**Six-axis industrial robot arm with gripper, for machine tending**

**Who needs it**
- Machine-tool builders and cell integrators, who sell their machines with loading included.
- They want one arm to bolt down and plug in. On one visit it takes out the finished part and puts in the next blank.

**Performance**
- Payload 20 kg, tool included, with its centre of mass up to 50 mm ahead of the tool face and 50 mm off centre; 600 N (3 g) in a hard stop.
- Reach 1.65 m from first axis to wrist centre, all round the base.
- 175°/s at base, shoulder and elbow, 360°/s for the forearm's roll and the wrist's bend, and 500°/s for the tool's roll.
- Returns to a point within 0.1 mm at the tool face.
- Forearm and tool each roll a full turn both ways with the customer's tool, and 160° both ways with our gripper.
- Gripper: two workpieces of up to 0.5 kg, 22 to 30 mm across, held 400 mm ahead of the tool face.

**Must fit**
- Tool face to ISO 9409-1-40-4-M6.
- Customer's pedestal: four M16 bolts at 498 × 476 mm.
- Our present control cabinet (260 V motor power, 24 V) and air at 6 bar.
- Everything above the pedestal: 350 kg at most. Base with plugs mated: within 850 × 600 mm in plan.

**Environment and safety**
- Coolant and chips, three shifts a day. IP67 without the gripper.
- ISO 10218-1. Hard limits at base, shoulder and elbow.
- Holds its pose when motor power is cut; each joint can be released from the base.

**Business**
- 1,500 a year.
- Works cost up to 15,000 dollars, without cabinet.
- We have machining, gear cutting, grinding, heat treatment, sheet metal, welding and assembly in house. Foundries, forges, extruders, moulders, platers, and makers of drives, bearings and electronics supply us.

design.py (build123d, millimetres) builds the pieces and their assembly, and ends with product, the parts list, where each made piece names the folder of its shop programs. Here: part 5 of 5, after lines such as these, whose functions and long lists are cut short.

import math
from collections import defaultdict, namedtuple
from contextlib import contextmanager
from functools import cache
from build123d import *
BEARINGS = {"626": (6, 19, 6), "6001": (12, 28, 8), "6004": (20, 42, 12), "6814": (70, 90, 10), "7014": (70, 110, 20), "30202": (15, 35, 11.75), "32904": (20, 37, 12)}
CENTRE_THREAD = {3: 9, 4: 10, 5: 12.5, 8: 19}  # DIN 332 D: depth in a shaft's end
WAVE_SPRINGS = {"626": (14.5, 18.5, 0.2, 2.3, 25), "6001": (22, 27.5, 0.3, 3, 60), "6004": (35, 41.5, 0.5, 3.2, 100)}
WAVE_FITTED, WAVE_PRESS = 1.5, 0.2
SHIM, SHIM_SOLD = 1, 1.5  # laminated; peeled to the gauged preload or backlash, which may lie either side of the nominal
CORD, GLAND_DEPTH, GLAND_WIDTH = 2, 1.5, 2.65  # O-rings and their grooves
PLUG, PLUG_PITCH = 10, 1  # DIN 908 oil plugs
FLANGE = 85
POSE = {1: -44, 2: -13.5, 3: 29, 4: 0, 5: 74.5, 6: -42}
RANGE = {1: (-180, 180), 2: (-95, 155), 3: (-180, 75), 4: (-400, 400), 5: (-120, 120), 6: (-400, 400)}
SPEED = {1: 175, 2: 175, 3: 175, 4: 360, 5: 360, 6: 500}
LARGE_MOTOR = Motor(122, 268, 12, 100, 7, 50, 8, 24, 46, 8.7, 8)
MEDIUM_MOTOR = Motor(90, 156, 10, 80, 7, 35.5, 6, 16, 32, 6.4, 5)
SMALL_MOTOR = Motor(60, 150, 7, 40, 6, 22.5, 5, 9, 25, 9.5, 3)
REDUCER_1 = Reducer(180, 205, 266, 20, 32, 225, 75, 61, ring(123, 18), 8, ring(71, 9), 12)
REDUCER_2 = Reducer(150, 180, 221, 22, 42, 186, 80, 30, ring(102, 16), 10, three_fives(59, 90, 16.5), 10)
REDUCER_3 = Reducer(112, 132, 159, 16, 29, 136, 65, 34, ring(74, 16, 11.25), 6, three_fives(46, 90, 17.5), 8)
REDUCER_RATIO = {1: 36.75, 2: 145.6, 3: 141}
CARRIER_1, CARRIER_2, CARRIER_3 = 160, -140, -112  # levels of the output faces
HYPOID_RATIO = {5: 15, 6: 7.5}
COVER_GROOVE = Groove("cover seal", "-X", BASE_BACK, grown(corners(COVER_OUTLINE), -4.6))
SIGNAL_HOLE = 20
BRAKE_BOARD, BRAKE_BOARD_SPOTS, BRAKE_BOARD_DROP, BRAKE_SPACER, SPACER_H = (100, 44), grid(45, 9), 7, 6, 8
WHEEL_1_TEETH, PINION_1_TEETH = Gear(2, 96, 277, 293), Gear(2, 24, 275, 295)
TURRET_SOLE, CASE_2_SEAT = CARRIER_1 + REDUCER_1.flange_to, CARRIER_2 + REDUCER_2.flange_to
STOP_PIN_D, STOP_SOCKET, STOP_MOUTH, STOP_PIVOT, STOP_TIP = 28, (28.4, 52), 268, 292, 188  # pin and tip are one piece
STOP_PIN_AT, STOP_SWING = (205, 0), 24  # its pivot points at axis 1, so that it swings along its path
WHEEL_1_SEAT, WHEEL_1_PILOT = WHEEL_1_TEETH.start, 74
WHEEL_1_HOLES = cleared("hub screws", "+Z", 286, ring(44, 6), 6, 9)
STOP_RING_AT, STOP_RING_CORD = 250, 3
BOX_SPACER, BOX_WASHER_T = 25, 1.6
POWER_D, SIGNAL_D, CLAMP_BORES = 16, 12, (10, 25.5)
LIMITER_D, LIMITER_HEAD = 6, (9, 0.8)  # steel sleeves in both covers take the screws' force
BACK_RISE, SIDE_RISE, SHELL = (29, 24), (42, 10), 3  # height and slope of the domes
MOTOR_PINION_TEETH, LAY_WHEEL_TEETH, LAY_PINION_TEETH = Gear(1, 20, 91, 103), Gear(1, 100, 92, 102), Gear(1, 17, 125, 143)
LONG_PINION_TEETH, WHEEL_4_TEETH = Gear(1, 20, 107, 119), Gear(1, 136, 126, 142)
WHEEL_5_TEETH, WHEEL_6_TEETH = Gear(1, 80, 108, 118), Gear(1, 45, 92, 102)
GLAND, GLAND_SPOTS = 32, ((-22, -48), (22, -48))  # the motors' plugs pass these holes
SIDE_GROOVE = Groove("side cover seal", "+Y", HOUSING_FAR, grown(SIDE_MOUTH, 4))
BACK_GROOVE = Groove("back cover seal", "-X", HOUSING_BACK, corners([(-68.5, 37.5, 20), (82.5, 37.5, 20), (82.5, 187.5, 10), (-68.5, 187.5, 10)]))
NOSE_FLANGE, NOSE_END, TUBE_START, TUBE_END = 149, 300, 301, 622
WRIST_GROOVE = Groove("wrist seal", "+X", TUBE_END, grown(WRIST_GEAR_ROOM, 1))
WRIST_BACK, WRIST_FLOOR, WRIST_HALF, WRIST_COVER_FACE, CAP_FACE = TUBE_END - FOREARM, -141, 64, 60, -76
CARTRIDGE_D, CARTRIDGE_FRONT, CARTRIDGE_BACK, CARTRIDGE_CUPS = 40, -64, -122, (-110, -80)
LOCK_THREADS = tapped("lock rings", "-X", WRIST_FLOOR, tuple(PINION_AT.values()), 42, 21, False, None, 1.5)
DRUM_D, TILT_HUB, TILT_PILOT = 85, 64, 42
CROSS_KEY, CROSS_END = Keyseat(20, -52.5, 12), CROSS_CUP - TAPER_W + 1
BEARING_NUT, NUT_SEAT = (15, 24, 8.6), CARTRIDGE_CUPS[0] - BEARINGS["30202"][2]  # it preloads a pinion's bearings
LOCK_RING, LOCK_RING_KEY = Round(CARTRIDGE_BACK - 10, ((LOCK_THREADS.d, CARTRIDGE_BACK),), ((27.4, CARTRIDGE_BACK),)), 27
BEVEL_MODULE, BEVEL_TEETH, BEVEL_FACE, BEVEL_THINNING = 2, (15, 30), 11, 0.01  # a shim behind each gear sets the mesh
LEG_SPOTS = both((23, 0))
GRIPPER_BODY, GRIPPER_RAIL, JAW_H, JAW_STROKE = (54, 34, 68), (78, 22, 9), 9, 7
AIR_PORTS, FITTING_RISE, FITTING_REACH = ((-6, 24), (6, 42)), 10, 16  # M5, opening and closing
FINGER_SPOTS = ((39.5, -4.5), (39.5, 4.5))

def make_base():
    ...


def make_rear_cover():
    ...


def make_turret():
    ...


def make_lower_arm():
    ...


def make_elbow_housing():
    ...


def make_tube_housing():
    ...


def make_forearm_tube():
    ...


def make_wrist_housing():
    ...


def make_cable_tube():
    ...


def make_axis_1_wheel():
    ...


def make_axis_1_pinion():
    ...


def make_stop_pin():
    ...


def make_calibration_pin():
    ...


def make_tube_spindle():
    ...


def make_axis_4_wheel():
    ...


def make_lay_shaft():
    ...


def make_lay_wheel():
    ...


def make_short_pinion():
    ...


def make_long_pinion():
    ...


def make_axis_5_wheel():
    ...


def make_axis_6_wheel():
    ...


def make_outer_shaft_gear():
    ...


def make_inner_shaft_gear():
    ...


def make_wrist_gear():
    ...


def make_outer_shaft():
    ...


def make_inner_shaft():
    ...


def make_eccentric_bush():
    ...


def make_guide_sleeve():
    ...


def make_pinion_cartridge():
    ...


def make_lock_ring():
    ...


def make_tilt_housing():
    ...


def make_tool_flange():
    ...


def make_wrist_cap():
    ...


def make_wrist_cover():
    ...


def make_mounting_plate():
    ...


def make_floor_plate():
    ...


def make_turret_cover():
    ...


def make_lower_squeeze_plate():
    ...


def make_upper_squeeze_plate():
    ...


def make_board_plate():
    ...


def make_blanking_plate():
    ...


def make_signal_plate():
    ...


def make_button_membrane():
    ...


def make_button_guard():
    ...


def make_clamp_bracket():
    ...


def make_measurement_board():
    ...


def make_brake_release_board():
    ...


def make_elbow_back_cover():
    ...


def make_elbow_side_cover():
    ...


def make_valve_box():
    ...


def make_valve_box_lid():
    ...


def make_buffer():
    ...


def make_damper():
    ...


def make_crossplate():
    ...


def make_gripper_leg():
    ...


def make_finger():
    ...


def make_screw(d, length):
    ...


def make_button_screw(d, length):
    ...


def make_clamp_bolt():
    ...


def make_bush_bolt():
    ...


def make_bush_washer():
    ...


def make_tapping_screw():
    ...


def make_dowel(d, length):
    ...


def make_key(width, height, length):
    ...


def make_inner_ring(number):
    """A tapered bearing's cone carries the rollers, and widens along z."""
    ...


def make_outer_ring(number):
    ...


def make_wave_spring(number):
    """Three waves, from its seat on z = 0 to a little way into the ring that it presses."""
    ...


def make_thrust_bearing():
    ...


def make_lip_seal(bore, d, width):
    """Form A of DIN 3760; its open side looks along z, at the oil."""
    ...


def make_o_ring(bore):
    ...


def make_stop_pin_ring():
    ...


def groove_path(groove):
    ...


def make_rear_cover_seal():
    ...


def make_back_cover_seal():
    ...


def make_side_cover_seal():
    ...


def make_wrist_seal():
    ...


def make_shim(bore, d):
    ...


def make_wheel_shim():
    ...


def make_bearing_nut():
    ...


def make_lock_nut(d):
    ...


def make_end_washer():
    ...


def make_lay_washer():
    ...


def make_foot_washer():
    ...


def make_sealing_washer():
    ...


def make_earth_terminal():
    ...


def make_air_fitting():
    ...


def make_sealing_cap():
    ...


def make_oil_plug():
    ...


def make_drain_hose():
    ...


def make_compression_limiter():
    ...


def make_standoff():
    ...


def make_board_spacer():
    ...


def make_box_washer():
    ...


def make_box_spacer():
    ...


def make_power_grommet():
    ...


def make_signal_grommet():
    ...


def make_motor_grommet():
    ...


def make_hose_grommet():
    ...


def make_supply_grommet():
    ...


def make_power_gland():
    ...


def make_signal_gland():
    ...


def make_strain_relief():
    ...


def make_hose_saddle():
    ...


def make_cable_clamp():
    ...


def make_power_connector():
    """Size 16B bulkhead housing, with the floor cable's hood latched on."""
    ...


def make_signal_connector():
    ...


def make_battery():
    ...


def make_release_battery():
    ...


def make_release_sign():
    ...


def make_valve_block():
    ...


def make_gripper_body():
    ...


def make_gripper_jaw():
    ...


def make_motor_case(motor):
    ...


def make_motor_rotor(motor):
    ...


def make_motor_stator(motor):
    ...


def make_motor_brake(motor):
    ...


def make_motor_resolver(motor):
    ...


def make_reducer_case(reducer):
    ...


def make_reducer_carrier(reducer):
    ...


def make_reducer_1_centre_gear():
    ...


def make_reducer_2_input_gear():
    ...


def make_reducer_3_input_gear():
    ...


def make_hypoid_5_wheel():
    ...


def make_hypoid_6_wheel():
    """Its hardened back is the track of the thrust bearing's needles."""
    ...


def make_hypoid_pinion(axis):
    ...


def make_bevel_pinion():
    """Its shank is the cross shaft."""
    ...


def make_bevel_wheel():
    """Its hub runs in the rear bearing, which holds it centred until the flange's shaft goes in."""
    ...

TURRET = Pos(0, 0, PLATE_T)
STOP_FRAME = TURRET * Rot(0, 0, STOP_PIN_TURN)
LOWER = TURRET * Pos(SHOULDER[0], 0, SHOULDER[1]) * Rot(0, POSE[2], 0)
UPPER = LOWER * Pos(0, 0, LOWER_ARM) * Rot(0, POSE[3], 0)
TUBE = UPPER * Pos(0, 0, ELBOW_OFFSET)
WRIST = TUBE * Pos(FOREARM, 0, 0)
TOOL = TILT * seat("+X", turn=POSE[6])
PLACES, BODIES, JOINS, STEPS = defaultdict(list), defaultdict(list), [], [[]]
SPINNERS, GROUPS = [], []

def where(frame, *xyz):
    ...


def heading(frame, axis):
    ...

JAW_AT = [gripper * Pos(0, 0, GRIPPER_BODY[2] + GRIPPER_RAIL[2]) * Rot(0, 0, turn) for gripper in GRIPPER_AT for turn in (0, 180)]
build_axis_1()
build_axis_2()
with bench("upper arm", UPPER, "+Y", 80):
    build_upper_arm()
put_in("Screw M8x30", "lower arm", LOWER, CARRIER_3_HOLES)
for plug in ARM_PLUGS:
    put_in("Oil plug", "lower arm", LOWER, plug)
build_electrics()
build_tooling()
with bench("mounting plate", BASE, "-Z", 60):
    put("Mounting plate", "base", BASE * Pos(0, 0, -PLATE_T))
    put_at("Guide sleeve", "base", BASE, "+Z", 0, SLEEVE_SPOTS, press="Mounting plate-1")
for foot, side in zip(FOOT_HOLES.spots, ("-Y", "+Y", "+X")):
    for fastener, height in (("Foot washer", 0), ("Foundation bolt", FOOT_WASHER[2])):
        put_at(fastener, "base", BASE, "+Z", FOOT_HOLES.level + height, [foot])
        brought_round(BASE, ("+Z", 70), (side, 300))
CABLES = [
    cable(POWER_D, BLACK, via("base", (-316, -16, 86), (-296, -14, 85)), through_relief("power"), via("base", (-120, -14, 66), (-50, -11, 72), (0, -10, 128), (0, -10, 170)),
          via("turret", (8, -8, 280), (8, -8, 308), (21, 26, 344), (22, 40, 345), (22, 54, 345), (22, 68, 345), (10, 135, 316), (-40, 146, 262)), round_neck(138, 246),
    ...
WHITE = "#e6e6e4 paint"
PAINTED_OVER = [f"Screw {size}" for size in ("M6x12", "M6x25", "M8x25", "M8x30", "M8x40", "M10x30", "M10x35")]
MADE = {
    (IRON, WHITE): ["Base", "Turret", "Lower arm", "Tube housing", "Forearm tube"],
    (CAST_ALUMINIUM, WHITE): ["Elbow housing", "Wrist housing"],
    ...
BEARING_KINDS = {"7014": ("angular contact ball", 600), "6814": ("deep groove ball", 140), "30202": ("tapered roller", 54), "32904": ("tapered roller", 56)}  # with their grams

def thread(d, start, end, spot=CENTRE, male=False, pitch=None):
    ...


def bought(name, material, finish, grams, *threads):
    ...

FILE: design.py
def parts_list():
    layers = f"sold {SHIM_SOLD} thick in layers of 0.025"
    pieces = {name: {"folder": name.lower().replace(" ", "_"), "material": material, "finish": finish} for (material, finish), names in MADE.items() for name in names}
    pieces["Lock ring"]["threads"] = [thread(LOCK_THREADS.d, LOCK_RING.start, CARTRIDGE_BACK, male=True, pitch=LOCK_THREADS.pitch)]
    pieces["Wrist housing"]["threads"] = [{"male": False, "d": LOCK_THREADS.d, "pitch": LOCK_THREADS.pitch, "from": [WRIST_FLOOR, *at], "to": [WRIST_FLOOR + LOCK_THREADS.depth, *at]} for at in LOCK_THREADS.spots]
    for name in PLACES:
        kind, _, size = name.rpartition(" ")
        if standard := {"Screw": "ISO4762", "Button screw": "ISO7380", "Lock nut": "ISO10511", "Dowel": "ISO2338", "O-ring": "ORING"}.get(kind):
            pieces[name] = {"bought": f"{standard} {size}", **({"finish": WHITE if name in PAINTED_OVER else "zinc steel"} if "crew" in kind else {})}
        elif kind == "Key":
            pieces[name] = {"bought": f"parallel key DIN 6885 A {size}", "material": "steel C45", "finish": "steel"}
        elif kind == "Lip seal":
            pieces[name] = {"bought": f"radial lip seal, rubber-covered, {size}", "material": "rubber NBR", "finish": "black rubber"}
        elif kind == "Wave spring":
            bore, d, t, free, newtons = WAVE_SPRINGS[size]
            pieces[name] = {"bought": f"wave spring washer {bore} x {d} x {t}, {free} high when free, {newtons} N at {WAVE_FITTED}", "material": "spring steel", "finish": "blackened steel", "flexible": True}
        elif kind == "Shim":
            pieces[name] = {"bought": f"laminated shim ring {size}, {layers}", "material": "stainless steel 304", "finish": "stainless steel"}
        elif kind.startswith("Bearing") and (number := name.split()[1]) in BEARING_KINDS:
            sort, grams = BEARING_KINDS[number]
            pieces[name] = bought(f"{sort} bearing {number}, " + " x ".join(map(str, BEARINGS[number])), "bearing steel 100Cr6", "steel", grams / 2)
        elif kind.startswith("Bearing"):
            pieces[name] = {"bought": f"BEARING {name.split()[1]}"}
    for name, groove in (("Rear cover seal", COVER_GROOVE), ("Back cover seal", BACK_GROOVE), ("Side cover seal", SIDE_GROOVE), ("Wrist seal", WRIST_GROOVE)):
        pieces[name] = {"bought": f"O-ring cord {CORD} mm, vulcanised to a loop {groove_path(groove).length:.0f} long", "material": "rubber NBR", "finish": "black rubber"}
    for size, rating, grams in (("Large", "2.5 kW 10 Nm, 26 Nm peak, 4500 rpm, with 16 Nm", (5200, 4400, 2900, 1300, 200)), ("Medium", "1.1 kW 3.6 Nm, 10 Nm peak, 4500 rpm, with 6 Nm", (1600, 1300, 900, 500, 100)), ("Small", "0.5 kW 1.3 Nm, 3.8 Nm peak, 6000 rpm, with 1.4 Nm", (550, 550, 350, 200, 50))):
        for part, mass in zip(("case", "stator", "rotor", "brake", "resolver"), grams):
            finish = {"case": WHITE if size == "Large" else "black paint", "stator": "copper"}.get(part, "steel")
            pieces[f"{size} motor {part}"] = bought(f"AC servo motor 260 V {rating} brake 24 V, shaft seal, resolver and thermistor", "steel", finish, mass)
    for size, motor in (("Large", LARGE_MOTOR), ("Medium", MEDIUM_MOTOR), ("Small", SMALL_MOTOR)):
        pieces[f"{size} motor rotor"]["threads"] = [thread(motor.end_thread, motor.shaft_l, motor.shaft_l - CENTRE_THREAD[motor.end_thread])]
    for n, sizes, name, grams in ((1, REDUCER_1, "hollow cycloidal reducer size 120C, 1176 Nm, for 3920 Nm of tilt", (8000, 11500, 1600)), (2, REDUCER_2, "cycloidal reducer size 125N, 1225 Nm", (5400, 8500, 600)), (3, REDUCER_3, "cycloidal reducer size 42N, 412 Nm", (2400, 3900, 200))):
        name += f", {REDUCER_RATIO[n]}:1, flange {sizes.flange}, with main bearings and seal"
        pieces[f"Reducer {n} case"] = bought(name, "steel", WHITE, grams[0])
        pieces[f"Reducer {n} carrier"] = bought(name, "steel", "steel", grams[1], *(thread(sizes.carrier_screw, 0, 2 * sizes.carrier_screw, spot) for spot in sizes.carrier_spots))
        pieces[f"Reducer {n} {'centre' if n == 1 else 'input'} gear"] = bought(name, "steel", "steel", grams[2])
    pieces["Reducer 1 centre gear"]["threads"] = [thread(6, WHEEL_1_SEAT - CARRIER_1, WHEEL_1_SEAT - CARRIER_1 - 13, spot) for spot in WHEEL_1_HOLES.spots]
    for n, ratio in HYPOID_RATIO.items():
        for part, grams in (("wheel", 480), ("pinion", 160)):
            pieces[f"Hypoid {n} {part}"] = bought(f"hypoid reducer gear set {ratio}:1, lapped as a pair", "steel", "steel", grams)
        pieces[f"Hypoid {n} pinion"]["threads"] = [thread(BEARING_NUT[0], NUT_SEAT - 10, NUT_SEAT + 1.5, male=True, pitch=1)]
    bevels = f"bevel gear, module {BEVEL_MODULE}, case-hardened and lapped with its mate"
    gripper = "pneumatic parallel gripper, 25 mm cylinder, 14 mm stroke, 65 N a jaw at 6 bar"
    ports = [thread(5, 0, 0) | {"from": [GRIPPER_BODY[0] / 2, *spot], "to": [GRIPPER_BODY[0] / 2 - 5, *spot]} for spot in AIR_PORTS]
    return pieces | {
        "Bevel pinion": bought(f"{bevels}, {BEVEL_TEETH[0]} teeth, on its shaft", "steel", "steel", 135, thread(6, CROSS_END, CROSS_END + 12)),
        "Bevel wheel": bought(f"{bevels}, {BEVEL_TEETH[1]} teeth", "steel", "steel", 200),
        "Thrust bearing": bought("needle thrust bearing AXK 5070 with its housing washer, 50 x 70 x 4", "bearing steel 100Cr6", "steel", 36),
        "Bearing nut": bought("self-locking slotted bearing nut M15x1", "steel", "zinc steel", 15, thread(BEARING_NUT[0], 0, BEARING_NUT[2], pitch=1)),
        "Wheel shim": bought(f"laminated shim ring {TILT_PILOT}x{TILT_HUB} with six holes, {layers}", "stainless steel 304", "stainless steel", 13),
        "End washer": bought("large washer 6.4 x 24 x 2, hardened", "steel", "blackened steel", 7),
        "Lay washer": bought("large washer 4.3 x 16 x 1.5, hardened", "steel", "blackened steel", 2.2),
        "Drain hose": bought("steel-braided oil hose, 550 long, with swivel elbow M10x1 and screw cap", "steel", "black rubber", 170, thread(PLUG, 0, -8, male=True, pitch=PLUG_PITCH)),
        "Foot washer": bought("plain washer for cap screws, 17 x 28 x 2.5, hardened", "steel", "blackened steel", 8),
        "Sealing washer": bought("sealing washer 6.4 x 11 x 1", "aluminium", "aluminium", 0.2),
        "Earth terminal": bought("earth ring terminal M6, crimped on 4 mm2", "copper", "tin", 2),
        "Air fitting": bought("push-in swivel elbow M5 for 6 mm hose", "brass", "nickel", 6, thread(5, 0, -4, male=True)),
        "Sealing cap": bought("end cap seal 37 x 10", "rubber NBR", "black rubber", 9),
        "Oil plug": bought("screw plug DIN 908 M10x1 with captive seal", "steel", "blackened steel", 8, thread(PLUG, 0, -8, male=True, pitch=PLUG_PITCH)),
        "Foundation bolt": {"bought": "ISO4762 M16x60", "finish": "blackened steel"},
        "Clamp bolt": {"bought": "ISO4017 M5x45", "finish": WHITE},
        "Bush bolt": {"bought": "ISO4017 M5x16"},
        "Bush washer": {"bought": "ISO7089 M5"},
        "Compression limiter": bought(f"headed compression limiter for M4, knurled, {LIMITER_D} x {SHELL}", "steel", "zinc steel", 0.6),
        "Stop pin ring": bought(f"rubber ring 26 x {STOP_RING_CORD}", "rubber NBR", "black rubber", 0.8),
        "Tapping screw": {"bought": "TAPPING 3.5x9.5"},
        "Standoff": {"bought": "STANDOFF M3x8"},
        "Board spacer": bought("hexagon spacer M3 x 6, male and female", "brass", "nickel", 1.4, thread(3, 0, -6, male=True), thread(3, BRAKE_SPACER, 1)),
        "Box spacer": bought("hexagon spacer M6 x 25, male and female", "steel", "zinc steel", 16, thread(6, 0, -10, male=True), thread(6, BOX_SPACER, BOX_SPACER - 12)),
        "Box washer": bought("large plain washer 6.4 x 18 x 1.6", "steel", "zinc steel", 3),
        **{f"{kind} grommet": bought(f"slit cable grommet for {leads}", "rubber NBR", "black rubber", 3) for kind, leads in (("Power", "one of 16, tapered from 36 to 30"), ("Signal", "one of 12, tapered from 36 to 30"), ("Motor", "9 and 6, tapered from 36 to 30"), ("Hose", "four of 6"), ("Supply", "8 and 5"))},
        **{f"{kind} gland": bought(f"split cable gland M32x1.5 with a slit insert for {d} mm", "PC", "black plastic", 30, thread(GLAND, 0, -9, male=True, pitch=1.5)) for kind, d in (("Power", POWER_D), ("Signal", SIGNAL_D))},
        "Strain relief": bought("split strain relief clamp for six cables", "PA6", "black plastic", 70),
        "Hose saddle": bought("screw-down cable tie saddle", "PA6", "black plastic", 1),
        "Cable clamp": bought("stacking cable clamp for 16 and 12 mm", "PP", "#e6e6e4 plastic", 35),
        "Power connector": bought("heavy-duty connector size 16B, 500 V, 6 poles of 40 A, 20 of 16 A and earth, with hood", "aluminium", "grey paint", 480),
        "Signal connector": bought("round connector M23, 12 poles, 60 V 7 A, with plug", "brass", "nickel", 130, thread(SIGNAL_HOLE, 0, -8, male=True, pitch=1.5)),
        "Battery": bought("lithium primary battery pack 7.2 V 3.6 Ah with protection, lead and plug", "ABS", "blue plastic", 60),
        "Release battery": bought("lithium primary battery pack 24 V 1.4 Ah with protection, lead and plug", "ABS", "blue plastic", 160),
        "Release sign": bought("self-adhesive warning sign 110 x 18: a released arm drops, sling it first", "PC", "#f5c400 plastic", 1.2),
        "Valve block": bought("manifold with two 5/2 solenoid valves 24 V 1 W", "aluminium", "aluminium", 220),
        "Gripper body": bought(gripper, "aluminium", "aluminium", 370, *(thread(5, 0, 12, spot) for spot in LEG_SPOTS), *ports),
        "Gripper jaw": bought(gripper, "steel", "steel", 35, *(thread(4, JAW_H, 1, spot) for spot in FINGER_SPOTS)),
    }


def axis_joint(n, on, moves, frame, axis):
    return {"name": f"axis {n}", "type": "hinge", "on": on, "moves": moves, "at": where(frame), "axis": heading(frame, axis), "range": [end - POSE[n] for end in RANGE[n]]}


def drive(n, motor, number, rated, peak, **more):
    return {"joint": f"axis {n}", "by": [f"{motor} motor case-{number}", f"{motor} motor rotor-{number}"], "rated": rated, "peak": peak, "speed": SPEED[n], "brake": True, **more}


def couple(follows, driver, ratio, follower_copy, driver_copy, **more):
    return {"follows": follows, "drive": driver, "ratio": ratio, "between": [follower_copy, driver_copy], **more}


if __name__ == "__main__":
    assembly = Compound(children=[
        PLACES["Base"][0] * make_base(),  # Base-1
        PLACES["Cable tube"][0] * make_cable_tube(),  # Cable tube-1
        PLACES["O-ring 58x2"][0] * make_o_ring(58),  # O-ring 58x2-1
        PLACES["O-ring 14x2"][0] * make_o_ring(14),  # O-ring 14x2-1
        PLACES["Buffer"][0] * make_buffer(),  # Buffer-1
        *[place * make_button_screw(6, 12) for place in PLACES["Button screw M6x12"]],  # Button screw M6x12
        *[place * make_screw(6, 12) for place in PLACES["Screw M6x12"]],  # Screw M6x12
        PLACES["Turret"][0] * make_turret(),  # Turret-1
        PLACES["Lip seal 60x75x8"][0] * make_lip_seal(60, 75, 8),  # Lip seal 60x75x8-1
        PLACES["Reducer 1 case"][0] * make_reducer_case(REDUCER_1),  # Reducer 1 case-1
        PLACES["Reducer 1 carrier"][0] * make_reducer_carrier(REDUCER_1),  # Reducer 1 carrier-1
        PLACES["Reducer 1 centre gear"][0] * make_reducer_1_centre_gear(),  # Reducer 1 centre gear-1
        PLACES["O-ring 222x2"][0] * make_o_ring(222),  # O-ring 222x2-1
        PLACES["Axis 1 wheel"][0] * make_axis_1_wheel(),  # Axis 1 wheel-1
        *[place * make_screw(6, 20) for place in PLACES["Screw M6x20"]],  # Screw M6x20
        PLACES["Bearing 6814 inner ring"][0] * make_inner_ring("6814"),  # Bearing 6814 inner ring-1
        PLACES["Bearing 6814 outer ring"][0] * make_outer_ring("6814"),  # Bearing 6814 outer ring-1
        *[place * make_screw(8, 25) for place in PLACES["Screw M8x25"]],  # Screw M8x25
        PLACES["Calibration pin"][0] * make_calibration_pin(),  # Calibration pin-1
        PLACES["Stop pin"][0] * make_stop_pin(),  # Stop pin-1
        PLACES["Screw M12x60"][0] * make_screw(12, 60),  # Screw M12x60-1
        PLACES["Stop pin ring"][0] * make_stop_pin_ring(),  # Stop pin ring-1
        *[place * make_screw(12, 40) for place in PLACES["Screw M12x40"]],  # Screw M12x40
        PLACES["Drain hose"][0] * make_drain_hose(),  # Drain hose-1
        *[place * make_motor_case(LARGE_MOTOR) for place in PLACES["Large motor case"]],  # Large motor case
        *[place * make_motor_stator(LARGE_MOTOR) for place in PLACES["Large motor stator"]],  # Large motor stator
        *[place * make_motor_brake(LARGE_MOTOR) for place in PLACES["Large motor brake"]],  # Large motor brake
        *[place * make_motor_resolver(LARGE_MOTOR) for place in PLACES["Large motor resolver"]],  # Large motor resolver
        *[place * make_motor_rotor(LARGE_MOTOR) for place in PLACES["Large motor rotor"]],  # Large motor rotor
        *[place * make_o_ring(102) for place in PLACES["O-ring 102x2"]],  # O-ring 102x2
        PLACES["Axis 1 pinion"][0] * make_axis_1_pinion(),  # Axis 1 pinion-1
        *[place * make_oil_plug() for place in PLACES["Oil plug"]],  # Oil plug
        PLACES["Reducer 2 case"][0] * make_reducer_case(REDUCER_2),  # Reducer 2 case-1
        PLACES["Reducer 2 carrier"][0] * make_reducer_carrier(REDUCER_2),  # Reducer 2 carrier-1
        PLACES["O-ring 183x2"][0] * make_o_ring(183),  # O-ring 183x2-1
        *[place * make_screw(10, 35) for place in PLACES["Screw M10x35"]],  # Screw M10x35
        PLACES["Reducer 2 input gear"][0] * make_reducer_2_input_gear(),  # Reducer 2 input gear-1
        PLACES["Screw M8x100"][0] * make_screw(8, 100),  # Screw M8x100-1
        PLACES["Lower arm"][0] * make_lower_arm(),  # Lower arm-1
        *[place * make_damper() for place in PLACES["Damper"]],  # Damper
        *[place * make_o_ring(68) for place in PLACES["O-ring 68x2"]],  # O-ring 68x2
        *[place * make_screw(10, 30) for place in PLACES["Screw M10x30"]],  # Screw M10x30
        PLACES["Elbow housing"][0] * make_elbow_housing(),  # Elbow housing-1
        PLACES["Reducer 3 case"][0] * make_reducer_case(REDUCER_3),  # Reducer 3 case-1
        PLACES["Reducer 3 carrier"][0] * make_reducer_carrier(REDUCER_3),  # Reducer 3 carrier-1
        PLACES["O-ring 133x2"][0] * make_o_ring(133),  # O-ring 133x2-1
        *[place * make_screw(6, 25) for place in PLACES["Screw M6x25"]],  # Screw M6x25
        *[place * make_dowel(6, 28) for place in PLACES["Dowel 6x28"]],  # Dowel 6x28
        *[place * make_dowel(6, 40) for place in PLACES["Dowel 6x40"]],  # Dowel 6x40
        PLACES["Power gland"][0] * make_power_gland(),  # Power gland-1
        PLACES["Signal gland"][0] * make_signal_gland(),  # Signal gland-1
        PLACES["Eccentric bush"][0] * make_eccentric_bush(),  # Eccentric bush-1
        *[place * make_bush_washer() for place in PLACES["Bush washer"]],  # Bush washer
        *[place * make_bush_bolt() for place in PLACES["Bush bolt"]],  # Bush bolt
        PLACES["Wave spring 626"][0] * make_wave_spring("626"),  # Wave spring 626-1
        PLACES["Wave spring 6001"][0] * make_wave_spring("6001"),  # Wave spring 6001-1
        PLACES["Wave spring 6004"][0] * make_wave_spring("6004"),  # Wave spring 6004-1
        *[place * make_inner_ring("626") for place in PLACES["Bearing 626 inner ring"]],  # Bearing 626 inner ring
        *[place * make_outer_ring("626") for place in PLACES["Bearing 626 outer ring"]],  # Bearing 626 outer ring
        PLACES["Lay shaft"][0] * make_lay_shaft(),  # Lay shaft-1
        PLACES["Key 3x3x14"][0] * make_key(3, 3, 14),  # Key 3x3x14-1
        PLACES["Lay wheel"][0] * make_lay_wheel(),  # Lay wheel-1
        PLACES["Lay washer"][0] * make_lay_washer(),  # Lay washer-1
        *[place * make_inner_ring("6001") for place in PLACES["Bearing 6001 inner ring"]],  # Bearing 6001 inner ring
        *[place * make_outer_ring("6001") for place in PLACES["Bearing 6001 outer ring"]],  # Bearing 6001 outer ring
        PLACES["Tube housing"][0] * make_tube_housing(),  # Tube housing-1
        *[place * make_inner_ring("7014") for place in PLACES["Bearing 7014 inner ring"]],  # Bearing 7014 inner ring
        *[place * make_outer_ring("7014") for place in PLACES["Bearing 7014 outer ring"]],  # Bearing 7014 outer ring
        PLACES["Lip seal 120x140x10"][0] * make_lip_seal(120, 140, 10),  # Lip seal 120x140x10-1
        PLACES["Forearm tube"][0] * make_forearm_tube(),  # Forearm tube-1
        PLACES["O-ring 110x2"][0] * make_o_ring(110),  # O-ring 110x2-1

        PLACES["Tube spindle"][0] * make_tube_spindle(),  # Tube spindle-1
        *[place * make_screw(8, 20) for place in PLACES["Screw M8x20"]],  # Screw M8x20
        *[place * make_lip_seal(25, 38, 7) for place in PLACES["Lip seal 25x38x7"]],  # Lip seal 25x38x7
        PLACES["Outer shaft"][0] * make_outer_shaft(),  # Outer shaft-1
        PLACES["Wrist seal"][0] * make_wrist_seal(),  # Wrist seal-1
        *[place * make_inner_ring("6004") for place in PLACES["Bearing 6004 inner ring"]],  # Bearing 6004 inner ring
        *[place * make_outer_ring("6004") for place in PLACES["Bearing 6004 outer ring"]],  # Bearing 6004 outer ring
        PLACES["Shim 70x80"][0] * make_shim(70, 80),  # Shim 70x80-1
        PLACES["Axis 4 wheel"][0] * make_axis_4_wheel(),  # Axis 4 wheel-1
        *[place * make_screw(6, 35) for place in PLACES["Screw M6x35"]],  # Screw M6x35
        *[place * make_key(4, 4, 10) for place in PLACES["Key 4x4x10"]],  # Key 4x4x10
        PLACES["Axis 5 wheel"][0] * make_axis_5_wheel(),  # Axis 5 wheel-1
        PLACES["Outer shaft gear"][0] * make_outer_shaft_gear(),  # Outer shaft gear-1
        PLACES["Inner shaft"][0] * make_inner_shaft(),  # Inner shaft-1
        *[place * make_key(2, 2, 8) for place in PLACES["Key 2x2x8"]],  # Key 2x2x8
        PLACES["Axis 6 wheel"][0] * make_axis_6_wheel(),  # Axis 6 wheel-1
        PLACES["Lip seal 10x14x3"][0] * make_lip_seal(10, 14, 3),  # Lip seal 10x14x3-1
        PLACES["Inner shaft gear"][0] * make_inner_shaft_gear(),  # Inner shaft gear-1
        *[place * make_screw(8, 40) for place in PLACES["Screw M8x40"]],  # Screw M8x40
        PLACES["Wrist housing"][0] * make_wrist_housing(),  # Wrist housing-1
        PLACES["Shim 50x70"][0] * make_shim(50, 70),  # Shim 50x70-1
        PLACES["Thrust bearing"][0] * make_thrust_bearing(),  # Thrust bearing-1
        PLACES["Bevel pinion"][0] * make_bevel_pinion(),  # Bevel pinion-1
        *[place * make_shim(20, 25) for place in PLACES["Shim 20x25"]],  # Shim 20x25
        *[place * make_inner_ring("32904") for place in PLACES["Bearing 32904 inner ring"]],  # Bearing 32904 inner ring
        *[place * make_outer_ring("32904") for place in PLACES["Bearing 32904 outer ring"]],  # Bearing 32904 outer ring
        PLACES["Key 4x4x12"][0] * make_key(4, 4, 12),  # Key 4x4x12-1
        PLACES["Hypoid 6 wheel"][0] * make_hypoid_6_wheel(),  # Hypoid 6 wheel-1
        *[place * make_end_washer() for place in PLACES["End washer"]],  # End washer
        *[place * make_shim(35, 39) for place in PLACES["Shim 35x39"]],  # Shim 35x39
        *[place * make_pinion_cartridge() for place in PLACES["Pinion cartridge"]],  # Pinion cartridge
        *[place * make_inner_ring("30202") for place in PLACES["Bearing 30202 inner ring"]],  # Bearing 30202 inner ring
        *[place * make_outer_ring("30202") for place in PLACES["Bearing 30202 outer ring"]],  # Bearing 30202 outer ring
        PLACES["Hypoid 6 pinion"][0] * make_hypoid_pinion(6),  # Hypoid 6 pinion-1
        *[place * make_bearing_nut() for place in PLACES["Bearing nut"]],  # Bearing nut
        *[place * make_lock_ring() for place in PLACES["Lock ring"]],  # Lock ring
        *[place * make_wrist_gear() for place in PLACES["Wrist gear"]],  # Wrist gear
        PLACES["Lip seal 85x100x7"][0] * make_lip_seal(85, 100, 7),  # Lip seal 85x100x7-1
        PLACES["Tilt housing"][0] * make_tilt_housing(),  # Tilt housing-1
        PLACES["Bevel wheel"][0] * make_bevel_wheel(),  # Bevel wheel-1
        PLACES["Shim 31x36"][0] * make_shim(31, 36),  # Shim 31x36-1
        PLACES["Tool flange"][0] * make_tool_flange(),  # Tool flange-1
        PLACES["Shim 15x19"][0] * make_shim(15, 19),  # Shim 15x19-1
        PLACES["Key 5x5x20"][0] * make_key(5, 5, 20),  # Key 5x5x20-1
        PLACES["Sealing cap"][0] * make_sealing_cap(),  # Sealing cap-1
        PLACES["Lip seal 85x103x8"][0] * make_lip_seal(85, 103, 8),  # Lip seal 85x103x8-1
        PLACES["Wheel shim"][0] * make_wheel_shim(),  # Wheel shim-1
        PLACES["Hypoid 5 wheel"][0] * make_hypoid_5_wheel(),  # Hypoid 5 wheel-1
        *[place * make_screw(5, 16) for place in PLACES["Screw M5x16"]],  # Screw M5x16
        PLACES["Wrist cover"][0] * make_wrist_cover(),  # Wrist cover-1
        PLACES["O-ring 101x2"][0] * make_o_ring(101),  # O-ring 101x2-1
        *[place * make_button_screw(4, 12) for place in PLACES["Button screw M4x12"]],  # Button screw M4x12
        PLACES["Hypoid 5 pinion"][0] * make_hypoid_pinion(5),  # Hypoid 5 pinion-1
        PLACES["Wrist cap"][0] * make_wrist_cap(),  # Wrist cap-1
        *[place * make_screw(8, 30) for place in PLACES["Screw M8x30"]],  # Screw M8x30
        *[place * make_motor_case(SMALL_MOTOR) for place in PLACES["Small motor case"]],  # Small motor case
        *[place * make_motor_stator(SMALL_MOTOR) for place in PLACES["Small motor stator"]],  # Small motor stator
        *[place * make_motor_brake(SMALL_MOTOR) for place in PLACES["Small motor brake"]],  # Small motor brake
        *[place * make_motor_resolver(SMALL_MOTOR) for place in PLACES["Small motor resolver"]],  # Small motor resolver
        *[place * make_motor_rotor(SMALL_MOTOR) for place in PLACES["Small motor rotor"]],  # Small motor rotor
        *[place * make_o_ring(42) for place in PLACES["O-ring 42x2"]],  # O-ring 42x2
        *[place * make_short_pinion() for place in PLACES["Short pinion"]],  # Short pinion
        *[place * make_screw(5, 14) for place in PLACES["Screw M5x14"]],  # Screw M5x14
        PLACES["Long pinion"][0] * make_long_pinion(),  # Long pinion-1
        PLACES["Medium motor case"][0] * make_motor_case(MEDIUM_MOTOR),  # Medium motor case-1
        PLACES["Medium motor stator"][0] * make_motor_stator(MEDIUM_MOTOR),  # Medium motor stator-1
        PLACES["Medium motor brake"][0] * make_motor_brake(MEDIUM_MOTOR),  # Medium motor brake-1
        PLACES["Medium motor resolver"][0] * make_motor_resolver(MEDIUM_MOTOR),  # Medium motor resolver-1
        PLACES["Medium motor rotor"][0] * make_motor_rotor(MEDIUM_MOTOR),  # Medium motor rotor-1
        PLACES["O-ring 82x2"][0] * make_o_ring(82),  # O-ring 82x2-1
        PLACES["Reducer 3 input gear"][0] * make_reducer_3_input_gear(),  # Reducer 3 input gear-1
        PLACES["Screw M5x50"][0] * make_screw(5, 50),  # Screw M5x50-1
        PLACES["Screw M8x12"][0] * make_screw(8, 12),  # Screw M8x12-1
        PLACES["Back cover seal"][0] * make_back_cover_seal(),  # Back cover seal-1
        PLACES["Side cover seal"][0] * make_side_cover_seal(),  # Side cover seal-1
        PLACES["Elbow back cover"][0] * make_elbow_back_cover(),  # Elbow back cover-1
        *[place * make_compression_limiter() for place in PLACES["Compression limiter"]],  # Compression limiter
        *[place * make_button_screw(4, 10) for place in PLACES["Button screw M4x10"]],  # Button screw M4x10
        PLACES["Elbow side cover"][0] * make_elbow_side_cover(),  # Elbow side cover-1
        PLACES["Board plate"][0] * make_board_plate(),  # Board plate-1
        *[place * make_standoff() for place in PLACES["Standoff"]],  # Standoff
        PLACES["Measurement board"][0] * make_measurement_board(),  # Measurement board-1
        *[place * make_button_screw(3, 6) for place in PLACES["Button screw M3x6"]],  # Button screw M3x6
        PLACES["Battery"][0] * make_battery(),  # Battery-1
        *[place * make_button_screw(3, 8) for place in PLACES["Button screw M3x8"]],  # Button screw M3x8
        *[place * make_lock_nut(3) for place in PLACES["Lock nut M3"]],  # Lock nut M3
        PLACES["Strain relief"][0] * make_strain_relief(),  # Strain relief-1
        *[place * make_screw(5, 25) for place in PLACES["Screw M5x25"]],  # Screw M5x25
        PLACES["Earth terminal"][0] * make_earth_terminal(),  # Earth terminal-1
        PLACES["Rear cover seal"][0] * make_rear_cover_seal(),  # Rear cover seal-1
        PLACES["Rear cover"][0] * make_rear_cover(),  # Rear cover-1
        *[place * make_board_spacer() for place in PLACES["Board spacer"]],  # Board spacer
        PLACES["Brake release board"][0] * make_brake_release_board(),  # Brake release board-1
        PLACES["Button membrane"][0] * make_button_membrane(),  # Button membrane-1
        PLACES["Blanking plate"][0] * make_blanking_plate(),  # Blanking plate-1
        PLACES["Signal plate"][0] * make_signal_plate(),  # Signal plate-1
        PLACES["Power connector"][0] * make_power_connector(),  # Power connector-1
        PLACES["Button guard"][0] * make_button_guard(),  # Button guard-1
        PLACES["Signal connector"][0] * make_signal_connector(),  # Signal connector-1
        PLACES["Release sign"][0] * make_release_sign(),  # Release sign-1
        PLACES["Release battery"][0] * make_release_battery(),  # Release battery-1
        *[place * make_sealing_washer() for place in PLACES["Sealing washer"]],  # Sealing washer
        *[place * make_screw(6, 22) for place in PLACES["Screw M6x22"]],  # Screw M6x22
        PLACES["Floor plate"][0] * make_floor_plate(),  # Floor plate-1
        *[place * make_button_screw(5, 10) for place in PLACES["Button screw M5x10"]],  # Button screw M5x10
        PLACES["Turret cover"][0] * make_turret_cover(),  # Turret cover-1
        PLACES["Lower squeeze plate"][0] * make_lower_squeeze_plate(),  # Lower squeeze plate-1
        PLACES["Upper squeeze plate"][0] * make_upper_squeeze_plate(),  # Upper squeeze plate-1
        PLACES["Signal grommet"][0] * make_signal_grommet(),  # Signal grommet-1
        PLACES["Power grommet"][0] * make_power_grommet(),  # Power grommet-1
        *[place * make_motor_grommet() for place in PLACES["Motor grommet"]],  # Motor grommet
        *[place * make_cable_clamp() for place in PLACES["Cable clamp"]],  # Cable clamp
        *[place * make_clamp_bracket() for place in PLACES["Clamp bracket"]],  # Clamp bracket
        *[place * make_clamp_bolt() for place in PLACES["Clamp bolt"]],  # Clamp bolt
        *[place * make_lock_nut(5) for place in PLACES["Lock nut M5"]],  # Lock nut M5
        *[place * make_box_spacer() for place in PLACES["Box spacer"]],  # Box spacer
        PLACES["Valve box"][0] * make_valve_box(),  # Valve box-1
        PLACES["Hose grommet"][0] * make_hose_grommet(),  # Hose grommet-1
        PLACES["Supply grommet"][0] * make_supply_grommet(),  # Supply grommet-1
        *[place * make_box_washer() for place in PLACES["Box washer"]],  # Box washer
        PLACES["Valve block"][0] * make_valve_block(),  # Valve block-1
        *[place * make_tapping_screw() for place in PLACES["Tapping screw"]],  # Tapping screw
        PLACES["Valve box lid"][0] * make_valve_box_lid(),  # Valve box lid-1
        *[place * make_hose_saddle() for place in PLACES["Hose saddle"]],  # Hose saddle
        PLACES["Dowel 6x12"][0] * make_dowel(6, 12),  # Dowel 6x12-1
        PLACES["Crossplate"][0] * make_crossplate(),  # Crossplate-1
        *[place * make_gripper_leg() for place in PLACES["Gripper leg"]],  # Gripper leg
        *[place * make_gripper_body() for place in PLACES["Gripper body"]],  # Gripper body
        *[place * make_gripper_jaw() for place in PLACES["Gripper jaw"]],  # Gripper jaw
        *[place * make_air_fitting() for place in PLACES["Air fitting"]],  # Air fitting
        *[place * make_finger() for place in PLACES["Finger"]],  # Finger
        *[place * make_screw(4, 35) for place in PLACES["Screw M4x35"]],  # Screw M4x35
        *[place * make_button_screw(6, 20) for place in PLACES["Button screw M6x20"]],  # Button screw M6x20
        *[place * make_button_screw(6, 25) for place in PLACES["Button screw M6x25"]],  # Button screw M6x25
        PLACES["Mounting plate"][0] * make_mounting_plate(),  # Mounting plate-1
        *[place * make_guide_sleeve() for place in PLACES["Guide sleeve"]],  # Guide sleeve
        *[place * make_foot_washer() for place in PLACES["Foot washer"]],  # Foot washer
        *[place * make_screw(16, 60) for place in PLACES["Foundation bolt"]],  # Foundation bolt
    ])

    product = {
        "name": "Six-axis industrial robot, 20 kg, 1.65 m, with twin gripper",
        "yearly": 1500,
        "pieces": parts_list(),
        "bodies": dict(BODIES),
        "joins": JOINS,
        # The ranges are the bare robot's; the controller keeps a long tool clear of the floor, the base and the wrist.
        # Buffer and dampers stand just beyond the ranges of axes 1 to 3. They bear the drives' peak torque; after a crash at speed they are renewed, with the stop pin.
        "joints": [
            axis_joint(1, "base", "turret", TURRET * Pos(0, 0, TURRET_SOLE), "+Z"),
            axis_joint(2, "turret", "lower arm", LOWER, "+Y"),
            axis_joint(3, "lower arm", "elbow", UPPER, "+Y"),
            axis_joint(4, "elbow", "forearm", TUBE * Pos(NOSE_END, 0, 0), "+X"),
            axis_joint(5, "forearm", "tilt", WRIST, "+Y"),
            axis_joint(6, "tilt", "flange", TOOL * Pos(0, 0, FLANGE), "+Z"),
            *SPINNERS,
            # The stop pin swings aside at the buffer, so that axis 1 reaches a full half turn each way.
            {"name": "stop pin", "type": "hinge", "on": "turret", "moves": "stop pin", "at": where(STOP_FRAME, *STOP_PIN_AT, STOP_PIVOT), "axis": heading(STOP_FRAME, "+X"), "range": [-STOP_SWING, STOP_SWING], "holds_by": "load"},
            *[{"name": f"jaw {k}", "type": "slide", "on": "flange", "moves": f"jaw {k}", "at": where(jaw), "axis": heading(jaw, "-X"), "range": [0, JAW_STROKE]} for k, jaw in enumerate(JAW_AT, 1)],
        ],
        "stops": [{"joint": f"jaw {k}", "at": end, "between": [f"Gripper jaw-{k}", f"Gripper body-{(k + 1) // 2}"]} for k in (1, 2, 3, 4) for end in (0, JAW_STROKE)]
        + [{"joint": "stop pin", "at": s * STOP_SWING, "between": ["Stop pin-1", "Turret-1"]} for s in (-1, 1)],
        "followers": [{"joint": "stop pin", "between": ["Stop pin-1", "Buffer-1"], "pushed": True}],
        "couples": [
            couple("centre gear", "axis 1", -REDUCER_RATIO[1], "Reducer 1 centre gear-1", "Reducer 1 carrier-1", unit=True),
            couple("rotor 1", "centre gear", WHEEL_1_TEETH.teeth / PINION_1_TEETH.teeth, "Axis 1 pinion-1", "Axis 1 wheel-1"),
            couple("rotor 2", "axis 2", -REDUCER_RATIO[2], "Reducer 2 input gear-1", "Reducer 2 carrier-1", unit=True),
            couple("rotor 3", "axis 3", REDUCER_RATIO[3], "Reducer 3 input gear-1", "Reducer 3 carrier-1", unit=True),
            couple("lay shaft", "axis 4", -WHEEL_4_TEETH.teeth / LAY_PINION_TEETH.teeth, "Lay shaft-1", "Axis 4 wheel-1"),
            couple("rotor 4", "lay shaft", -LAY_WHEEL_TEETH.teeth / MOTOR_PINION_TEETH.teeth, "Short pinion-2", "Lay wheel-1"),
            # The wrist is coupled: motors 5 and 6 also turn with axis 4, and the whole train of axis 6 with axis 5; each couple names one driver
            couple("pinion 5", "axis 5", HYPOID_RATIO[5], "Hypoid 5 pinion-1", "Hypoid 5 wheel-1", unit=True),
            couple("outer shaft", "pinion 5", -1, "Outer shaft gear-1", "Wrist gear-2"),
            couple("rotor 5", "outer shaft", -WHEEL_5_TEETH.teeth / LONG_PINION_TEETH.teeth, "Long pinion-1", "Axis 5 wheel-1"),
            couple("cross shaft", "axis 6", -BEVEL_TEETH[1] / BEVEL_TEETH[0], "Bevel pinion-1", "Bevel wheel-1"),
            couple("pinion 6", "cross shaft", HYPOID_RATIO[6], "Hypoid 6 pinion-1", "Hypoid 6 wheel-1", unit=True),
            couple("inner shaft", "pinion 6", -1, "Inner shaft gear-1", "Wrist gear-1"),
            couple("rotor 6", "inner shaft", -WHEEL_6_TEETH.teeth / MOTOR_PINION_TEETH.teeth, "Short pinion-1", "Axis 6 wheel-1"),
        ],
        "drives": [
            drive(1, "Large", 1, 980, 2450),
            drive(2, "Large", 2, 1225, 3060),
            drive(3, "Medium", 1, 412, 1030),
            drive(4, "Small", 3, 49, 95),
            drive(5, "Small", 2, 58, 95, **{"with": "axis 4"}),
            drive(6, "Small", 1, 20, 34, **{"with": "axis 5"}),  # and with axis 4
            *[{"joint": f"jaw {k}", "by": [f"Gripper body-{(k + 1) // 2}", f"Gripper jaw-{k}"], "rated": 65, "peak": 65, "speed": 100} for k in (1, 2, 3, 4)],
        ],
        "tools": [{"on": "Tool flange-1", "at": where(TOOL, 0, 0, FLANGE), "payload_kg": 20}],  # at the flange, the gripper included
        "cables": CABLES,
        "order": GROUPS + STEPS[0],
        "show": [
            {"move": {"axis 2": 22, "axis 3": -2, "axis 5": -20}, "seconds": 1.2},
            {"move": {f"jaw {k}": JAW_STROKE for k in (1, 2, 3, 4)}, "seconds": 0.4},
            {"move": {"axis 2": 5, "axis 3": -15, "axis 5": 10}, "seconds": 1},
            {"move": {"axis 1": 80, "axis 2": 35, "axis 3": -35, "axis 4": 80, "axis 5": -35, "axis 6": 130}, "seconds": 1.8},
            {"move": {f"jaw {k}": 0 for k in (1, 2, 3, 4)}, "seconds": 0.4},
            {"move": {f"axis {n}": 0 for n in POSE}, "seconds": 1.8},
        ],
        "stands": False,
        "mounted": ["Mounting plate-1"],
        "spec": {
            "grams": 313000,  # 272 kg of robot, 37 kg of mounting plate, and an estimated 4 kg of gripper, box and valves
            "mates": [["Tool flange-1", "PCD 40"]],
            "loads": [{"on": "Tool flange-1", "newtons": 600, "way": [0, 0, -1], "at": where(TOOL, 0, 0, FLANGE)}],  # the payload at 3 g
            "flows": [{"of": "air", "bar": 6, "in": where(PLACES["Air fitting"][0], 0, 2 - FITTING_REACH, FITTING_RISE), "out": where(PLACES["Air fitting"][0], 0, 0, -3), "bore": 2}],
        },
    }
